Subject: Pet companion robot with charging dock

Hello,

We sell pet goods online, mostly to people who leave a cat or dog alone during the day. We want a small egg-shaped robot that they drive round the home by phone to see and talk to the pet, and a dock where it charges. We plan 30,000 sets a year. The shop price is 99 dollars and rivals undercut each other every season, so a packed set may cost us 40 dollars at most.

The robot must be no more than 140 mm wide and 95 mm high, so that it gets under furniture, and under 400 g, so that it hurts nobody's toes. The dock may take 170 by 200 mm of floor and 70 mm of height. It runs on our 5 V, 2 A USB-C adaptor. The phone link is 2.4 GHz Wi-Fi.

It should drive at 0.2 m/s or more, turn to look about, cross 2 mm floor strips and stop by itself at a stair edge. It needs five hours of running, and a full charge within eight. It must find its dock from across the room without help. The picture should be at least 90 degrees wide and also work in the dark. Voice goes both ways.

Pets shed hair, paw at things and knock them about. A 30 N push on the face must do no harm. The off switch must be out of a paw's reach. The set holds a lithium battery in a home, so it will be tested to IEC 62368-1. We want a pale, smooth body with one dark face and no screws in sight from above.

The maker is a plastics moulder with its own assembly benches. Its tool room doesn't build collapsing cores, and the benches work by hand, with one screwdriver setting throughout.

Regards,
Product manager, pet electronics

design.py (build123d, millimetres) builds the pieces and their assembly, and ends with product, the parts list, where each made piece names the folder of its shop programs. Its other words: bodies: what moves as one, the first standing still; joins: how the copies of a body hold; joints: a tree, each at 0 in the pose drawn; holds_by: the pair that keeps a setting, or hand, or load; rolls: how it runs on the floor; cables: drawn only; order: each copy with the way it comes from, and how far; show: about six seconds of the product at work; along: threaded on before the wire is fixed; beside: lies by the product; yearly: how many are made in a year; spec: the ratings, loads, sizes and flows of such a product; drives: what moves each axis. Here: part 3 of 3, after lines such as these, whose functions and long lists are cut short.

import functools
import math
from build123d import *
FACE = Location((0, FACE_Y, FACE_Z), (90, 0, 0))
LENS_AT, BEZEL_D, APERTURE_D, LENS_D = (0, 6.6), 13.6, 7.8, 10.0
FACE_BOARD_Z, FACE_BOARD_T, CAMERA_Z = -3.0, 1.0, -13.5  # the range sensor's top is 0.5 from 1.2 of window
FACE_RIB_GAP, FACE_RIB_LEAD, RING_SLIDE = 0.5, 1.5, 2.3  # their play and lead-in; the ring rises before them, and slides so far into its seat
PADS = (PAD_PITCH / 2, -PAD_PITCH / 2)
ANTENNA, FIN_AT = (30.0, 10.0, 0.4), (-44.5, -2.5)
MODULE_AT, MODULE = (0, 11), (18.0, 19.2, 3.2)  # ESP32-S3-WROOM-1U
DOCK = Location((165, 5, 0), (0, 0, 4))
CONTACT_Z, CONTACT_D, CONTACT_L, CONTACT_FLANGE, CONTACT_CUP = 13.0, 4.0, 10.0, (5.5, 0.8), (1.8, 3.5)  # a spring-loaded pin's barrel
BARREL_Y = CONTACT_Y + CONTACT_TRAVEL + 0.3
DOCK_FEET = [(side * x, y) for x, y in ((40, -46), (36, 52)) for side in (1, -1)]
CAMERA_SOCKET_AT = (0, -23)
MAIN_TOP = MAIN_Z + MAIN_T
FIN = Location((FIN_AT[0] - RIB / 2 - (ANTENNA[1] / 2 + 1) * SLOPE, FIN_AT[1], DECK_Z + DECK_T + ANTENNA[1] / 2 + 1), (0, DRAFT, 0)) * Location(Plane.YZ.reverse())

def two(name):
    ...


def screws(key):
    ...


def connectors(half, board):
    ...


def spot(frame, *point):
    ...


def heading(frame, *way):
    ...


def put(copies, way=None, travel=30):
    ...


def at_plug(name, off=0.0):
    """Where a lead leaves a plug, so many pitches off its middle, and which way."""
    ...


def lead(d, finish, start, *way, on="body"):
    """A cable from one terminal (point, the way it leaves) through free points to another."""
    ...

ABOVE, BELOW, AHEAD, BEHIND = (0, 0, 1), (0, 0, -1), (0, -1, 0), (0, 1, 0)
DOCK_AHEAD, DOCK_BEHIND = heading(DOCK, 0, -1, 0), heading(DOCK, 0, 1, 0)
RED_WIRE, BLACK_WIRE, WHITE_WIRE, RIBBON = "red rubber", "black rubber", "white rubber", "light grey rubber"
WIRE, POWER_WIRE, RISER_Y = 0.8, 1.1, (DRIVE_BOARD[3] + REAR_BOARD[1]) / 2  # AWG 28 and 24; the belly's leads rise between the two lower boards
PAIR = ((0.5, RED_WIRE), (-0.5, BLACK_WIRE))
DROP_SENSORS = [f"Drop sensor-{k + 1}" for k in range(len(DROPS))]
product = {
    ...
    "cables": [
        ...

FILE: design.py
        lead(0.3, "#b8772a plastic", (spot(FACE, 0, LENS_AT[1] - 2, CAMERA_Z - 1.6), ABOVE), (0, -31.6, 60), (0, -30.3, 63.2), ((0, CAMERA_SOCKET_AT[1] - 4.2, MAIN_TOP + 0.7), AHEAD)),
        lead(0.8, BLACK_WIRE, ((MODULE_AT[0] - 6, MODULE_AT[1] - 8.2, MAIN_TOP + 1.8), AHEAD), (-11, -2, 66.5), (-24, -2.6, 66.5), (-37, -2.6, 64), (-45.5, -2.6, 59.5), (spot(FIN, 0, -3, ANTENNA[2]), (-0.7, 0, 1))),
        *[lead(POWER_WIRE, finish, (spot(DOCK, x, BARREL_Y + CONTACT_L + CONTACT_FLANGE[1] + CONTACT_CUP[1], CONTACT_Z), DOCK_BEHIND), spot(DOCK, x, 54, 17), spot(DOCK, 0.35 * x, 63, 17), at_plug("contacts", off))
          for x, (off, finish) in zip(PADS, PAIR)],
    ],
    "order": [
        put("Lower shell-1"),
        put([*two("Charging pad"), *DROP_SENSORS, "Speaker gasket-1"], ABOVE, 50),
        put("Speaker-1", ABOVE, 50),
        put("Speaker strap-1", ABOVE, 50),
        put(["Power switch-1", "Switch slider-1"], ABOVE, 50),
        put(screws("strap") + screws("switch") + screws("pads"), ABOVE, 50),
        {"group": "caster", "steps": [put("Caster fork-1"), put("Caster post-1", ABOVE, 15), put("Caster roller-1", BELOW, 15), put("Roller axle-1", (1, 0, 0), 25)]},
        put("@caster", BELOW, 35),
        put("Post clip-1", AHEAD, 8),
        put("Caster socket-1", ABOVE, 35),
        put(screws("caster"), ABOVE, 35),
        *[step for k, way in ((1, 1), (2, -1)) for step in (
            {"group": f"wheel {k}", "steps": [put(f"Wheel hub-{k}"), put(f"Tyre-{k}", (-way, 0, 0), 12)]},
            {"group": f"drive {k}", "steps": [put([f"Gearmotor-{k}", f"Gearmotor shaft-{k}"]), put(f"@wheel {k}", (way, 0, 0), 12)]},
            put(f"@drive {k}", ABOVE, 55))],
        put(two("Motor pad"), ABOVE, 40),
        put(two("Motor clamp"), ABOVE, 40),
        put(screws("clamps"), ABOVE, 40),
        put("Battery tray-1", ABOVE, 35),
        put("Battery cushion-2", ABOVE, 35),
        put("Battery pack-1", ABOVE, 35),
        put("Battery cushion-1", ABOVE, 15),
        put("Inner frame-1", ABOVE, 40),
        put(screws("frame"), ABOVE, 50),
        put("Antenna-1", (-1, 0, 0), 20),
        *[{"group": board, "steps": [put(f"{board}-1"), put(connectors("Socket", board) + more, ABOVE, 10)]}
          for board, more in (("Drive board", []), ("Rear board", []), ("Main board", ["Processor module-1"]))],
        put("@Drive board", ABOVE, 20),
        put("@Rear board", ABOVE, 20),
        put(screws("lower boards"), ABOVE, 20),
        put("@Main board", ABOVE, 15),
        put("Thermal pad-1", ABOVE, 10),
        put("Heat spreader-1", ABOVE, 10),
        put(screws("main board"), ABOVE, 15),
        {"group": "Face board", "steps": [put("Face board-1"), put(connectors("Socket", "Face board"), BEHIND, 10)]},
        {"group": "window", "steps": [put("Waveform diffuser-1"), put("Face window-1", AHEAD, 10)]},
        {"group": "face", "steps": [
            put("Face carrier-1"), put("Lens cover-1", BEHIND, 20), put("Lens gasket-1", BEHIND, 20), put("@Face board", BEHIND, 20), put("Camera module-1", BEHIND, 20),
            put(screws("camera") + connectors("Plug", "Face board"), BEHIND, 20), put(["Status light pipe-1", "Microphone boot-1"], AHEAD, 10), put("@window", AHEAD, 10)]},
        put("@face", ABOVE, 50),
        put(screws("carrier"), ABOVE, 50),
        put(connectors("Plug", "Main board") + connectors("Plug", "Rear board"), ABOVE, 15),  # the camera's cable and the antenna's lead go in now too, with all sockets open from above
        put(connectors("Plug", "Drive board"), ABOVE, 15),
        {"group": "crown", "steps": [put("Upper shell-1"), put("Rear window-1", BEHIND, 15), {"put": ["Face ring-1"], "path": [[0, RING_SLIDE, 0], [0, 0, -50]]}]},
        put("@crown", ABOVE, 65),
        put(screws("shells"), BELOW, 55),
        {"group": "beacon", "steps": [put("Dock board-1"), put(["Beam baffle-1", *connectors("Socket", "Dock board")], DOCK_AHEAD, 15)]},
        {"group": "dock base", "steps": [put("Dock cover-1"), put("Dock ballast-1", ABOVE, 30)]},
        {"group": "dock", "steps": [
            put("Dock body-1"), put("Beacon window-1", DOCK_AHEAD, 40),
            *[{"put": [f"Contact barrel-{k}", f"Dock contact-{k}"], "path": [heading(DOCK, 0, 14, 0), [0, 0, -20]]} for k in (1, 2)],
            put("@beacon", BELOW, 60), {"put": connectors("Plug", "Dock board"), "path": [heading(DOCK, 0, -7, 0), [0, 0, -20]]},
            put("@dock base", BELOW, 20), put(screws("dock cover"), BELOW, 15), put([f"Dock foot-{k + 1}" for k in range(len(DOCK_FEET))], BELOW, 10)]},
        put("@dock", ABOVE, 90),
    ],
    "show": [
        {"light": True, "seconds": 0.4},
        {"move": {"roll": 160}, "seconds": 1.7},
        {"move": {"roll": 135, "caster swivel": 180}, "seconds": 0.7},
        {"move": {"roll": -60}, "seconds": 1.9},
        {"move": {"roll": -35, "caster swivel": 0}, "seconds": 0.6},
        {"move": {"roll": 0}, "seconds": 0.7},
    ],
    "spec": {"grams": 350, "volts": 3.7, "watts": 3, "run_hours": 5},
}
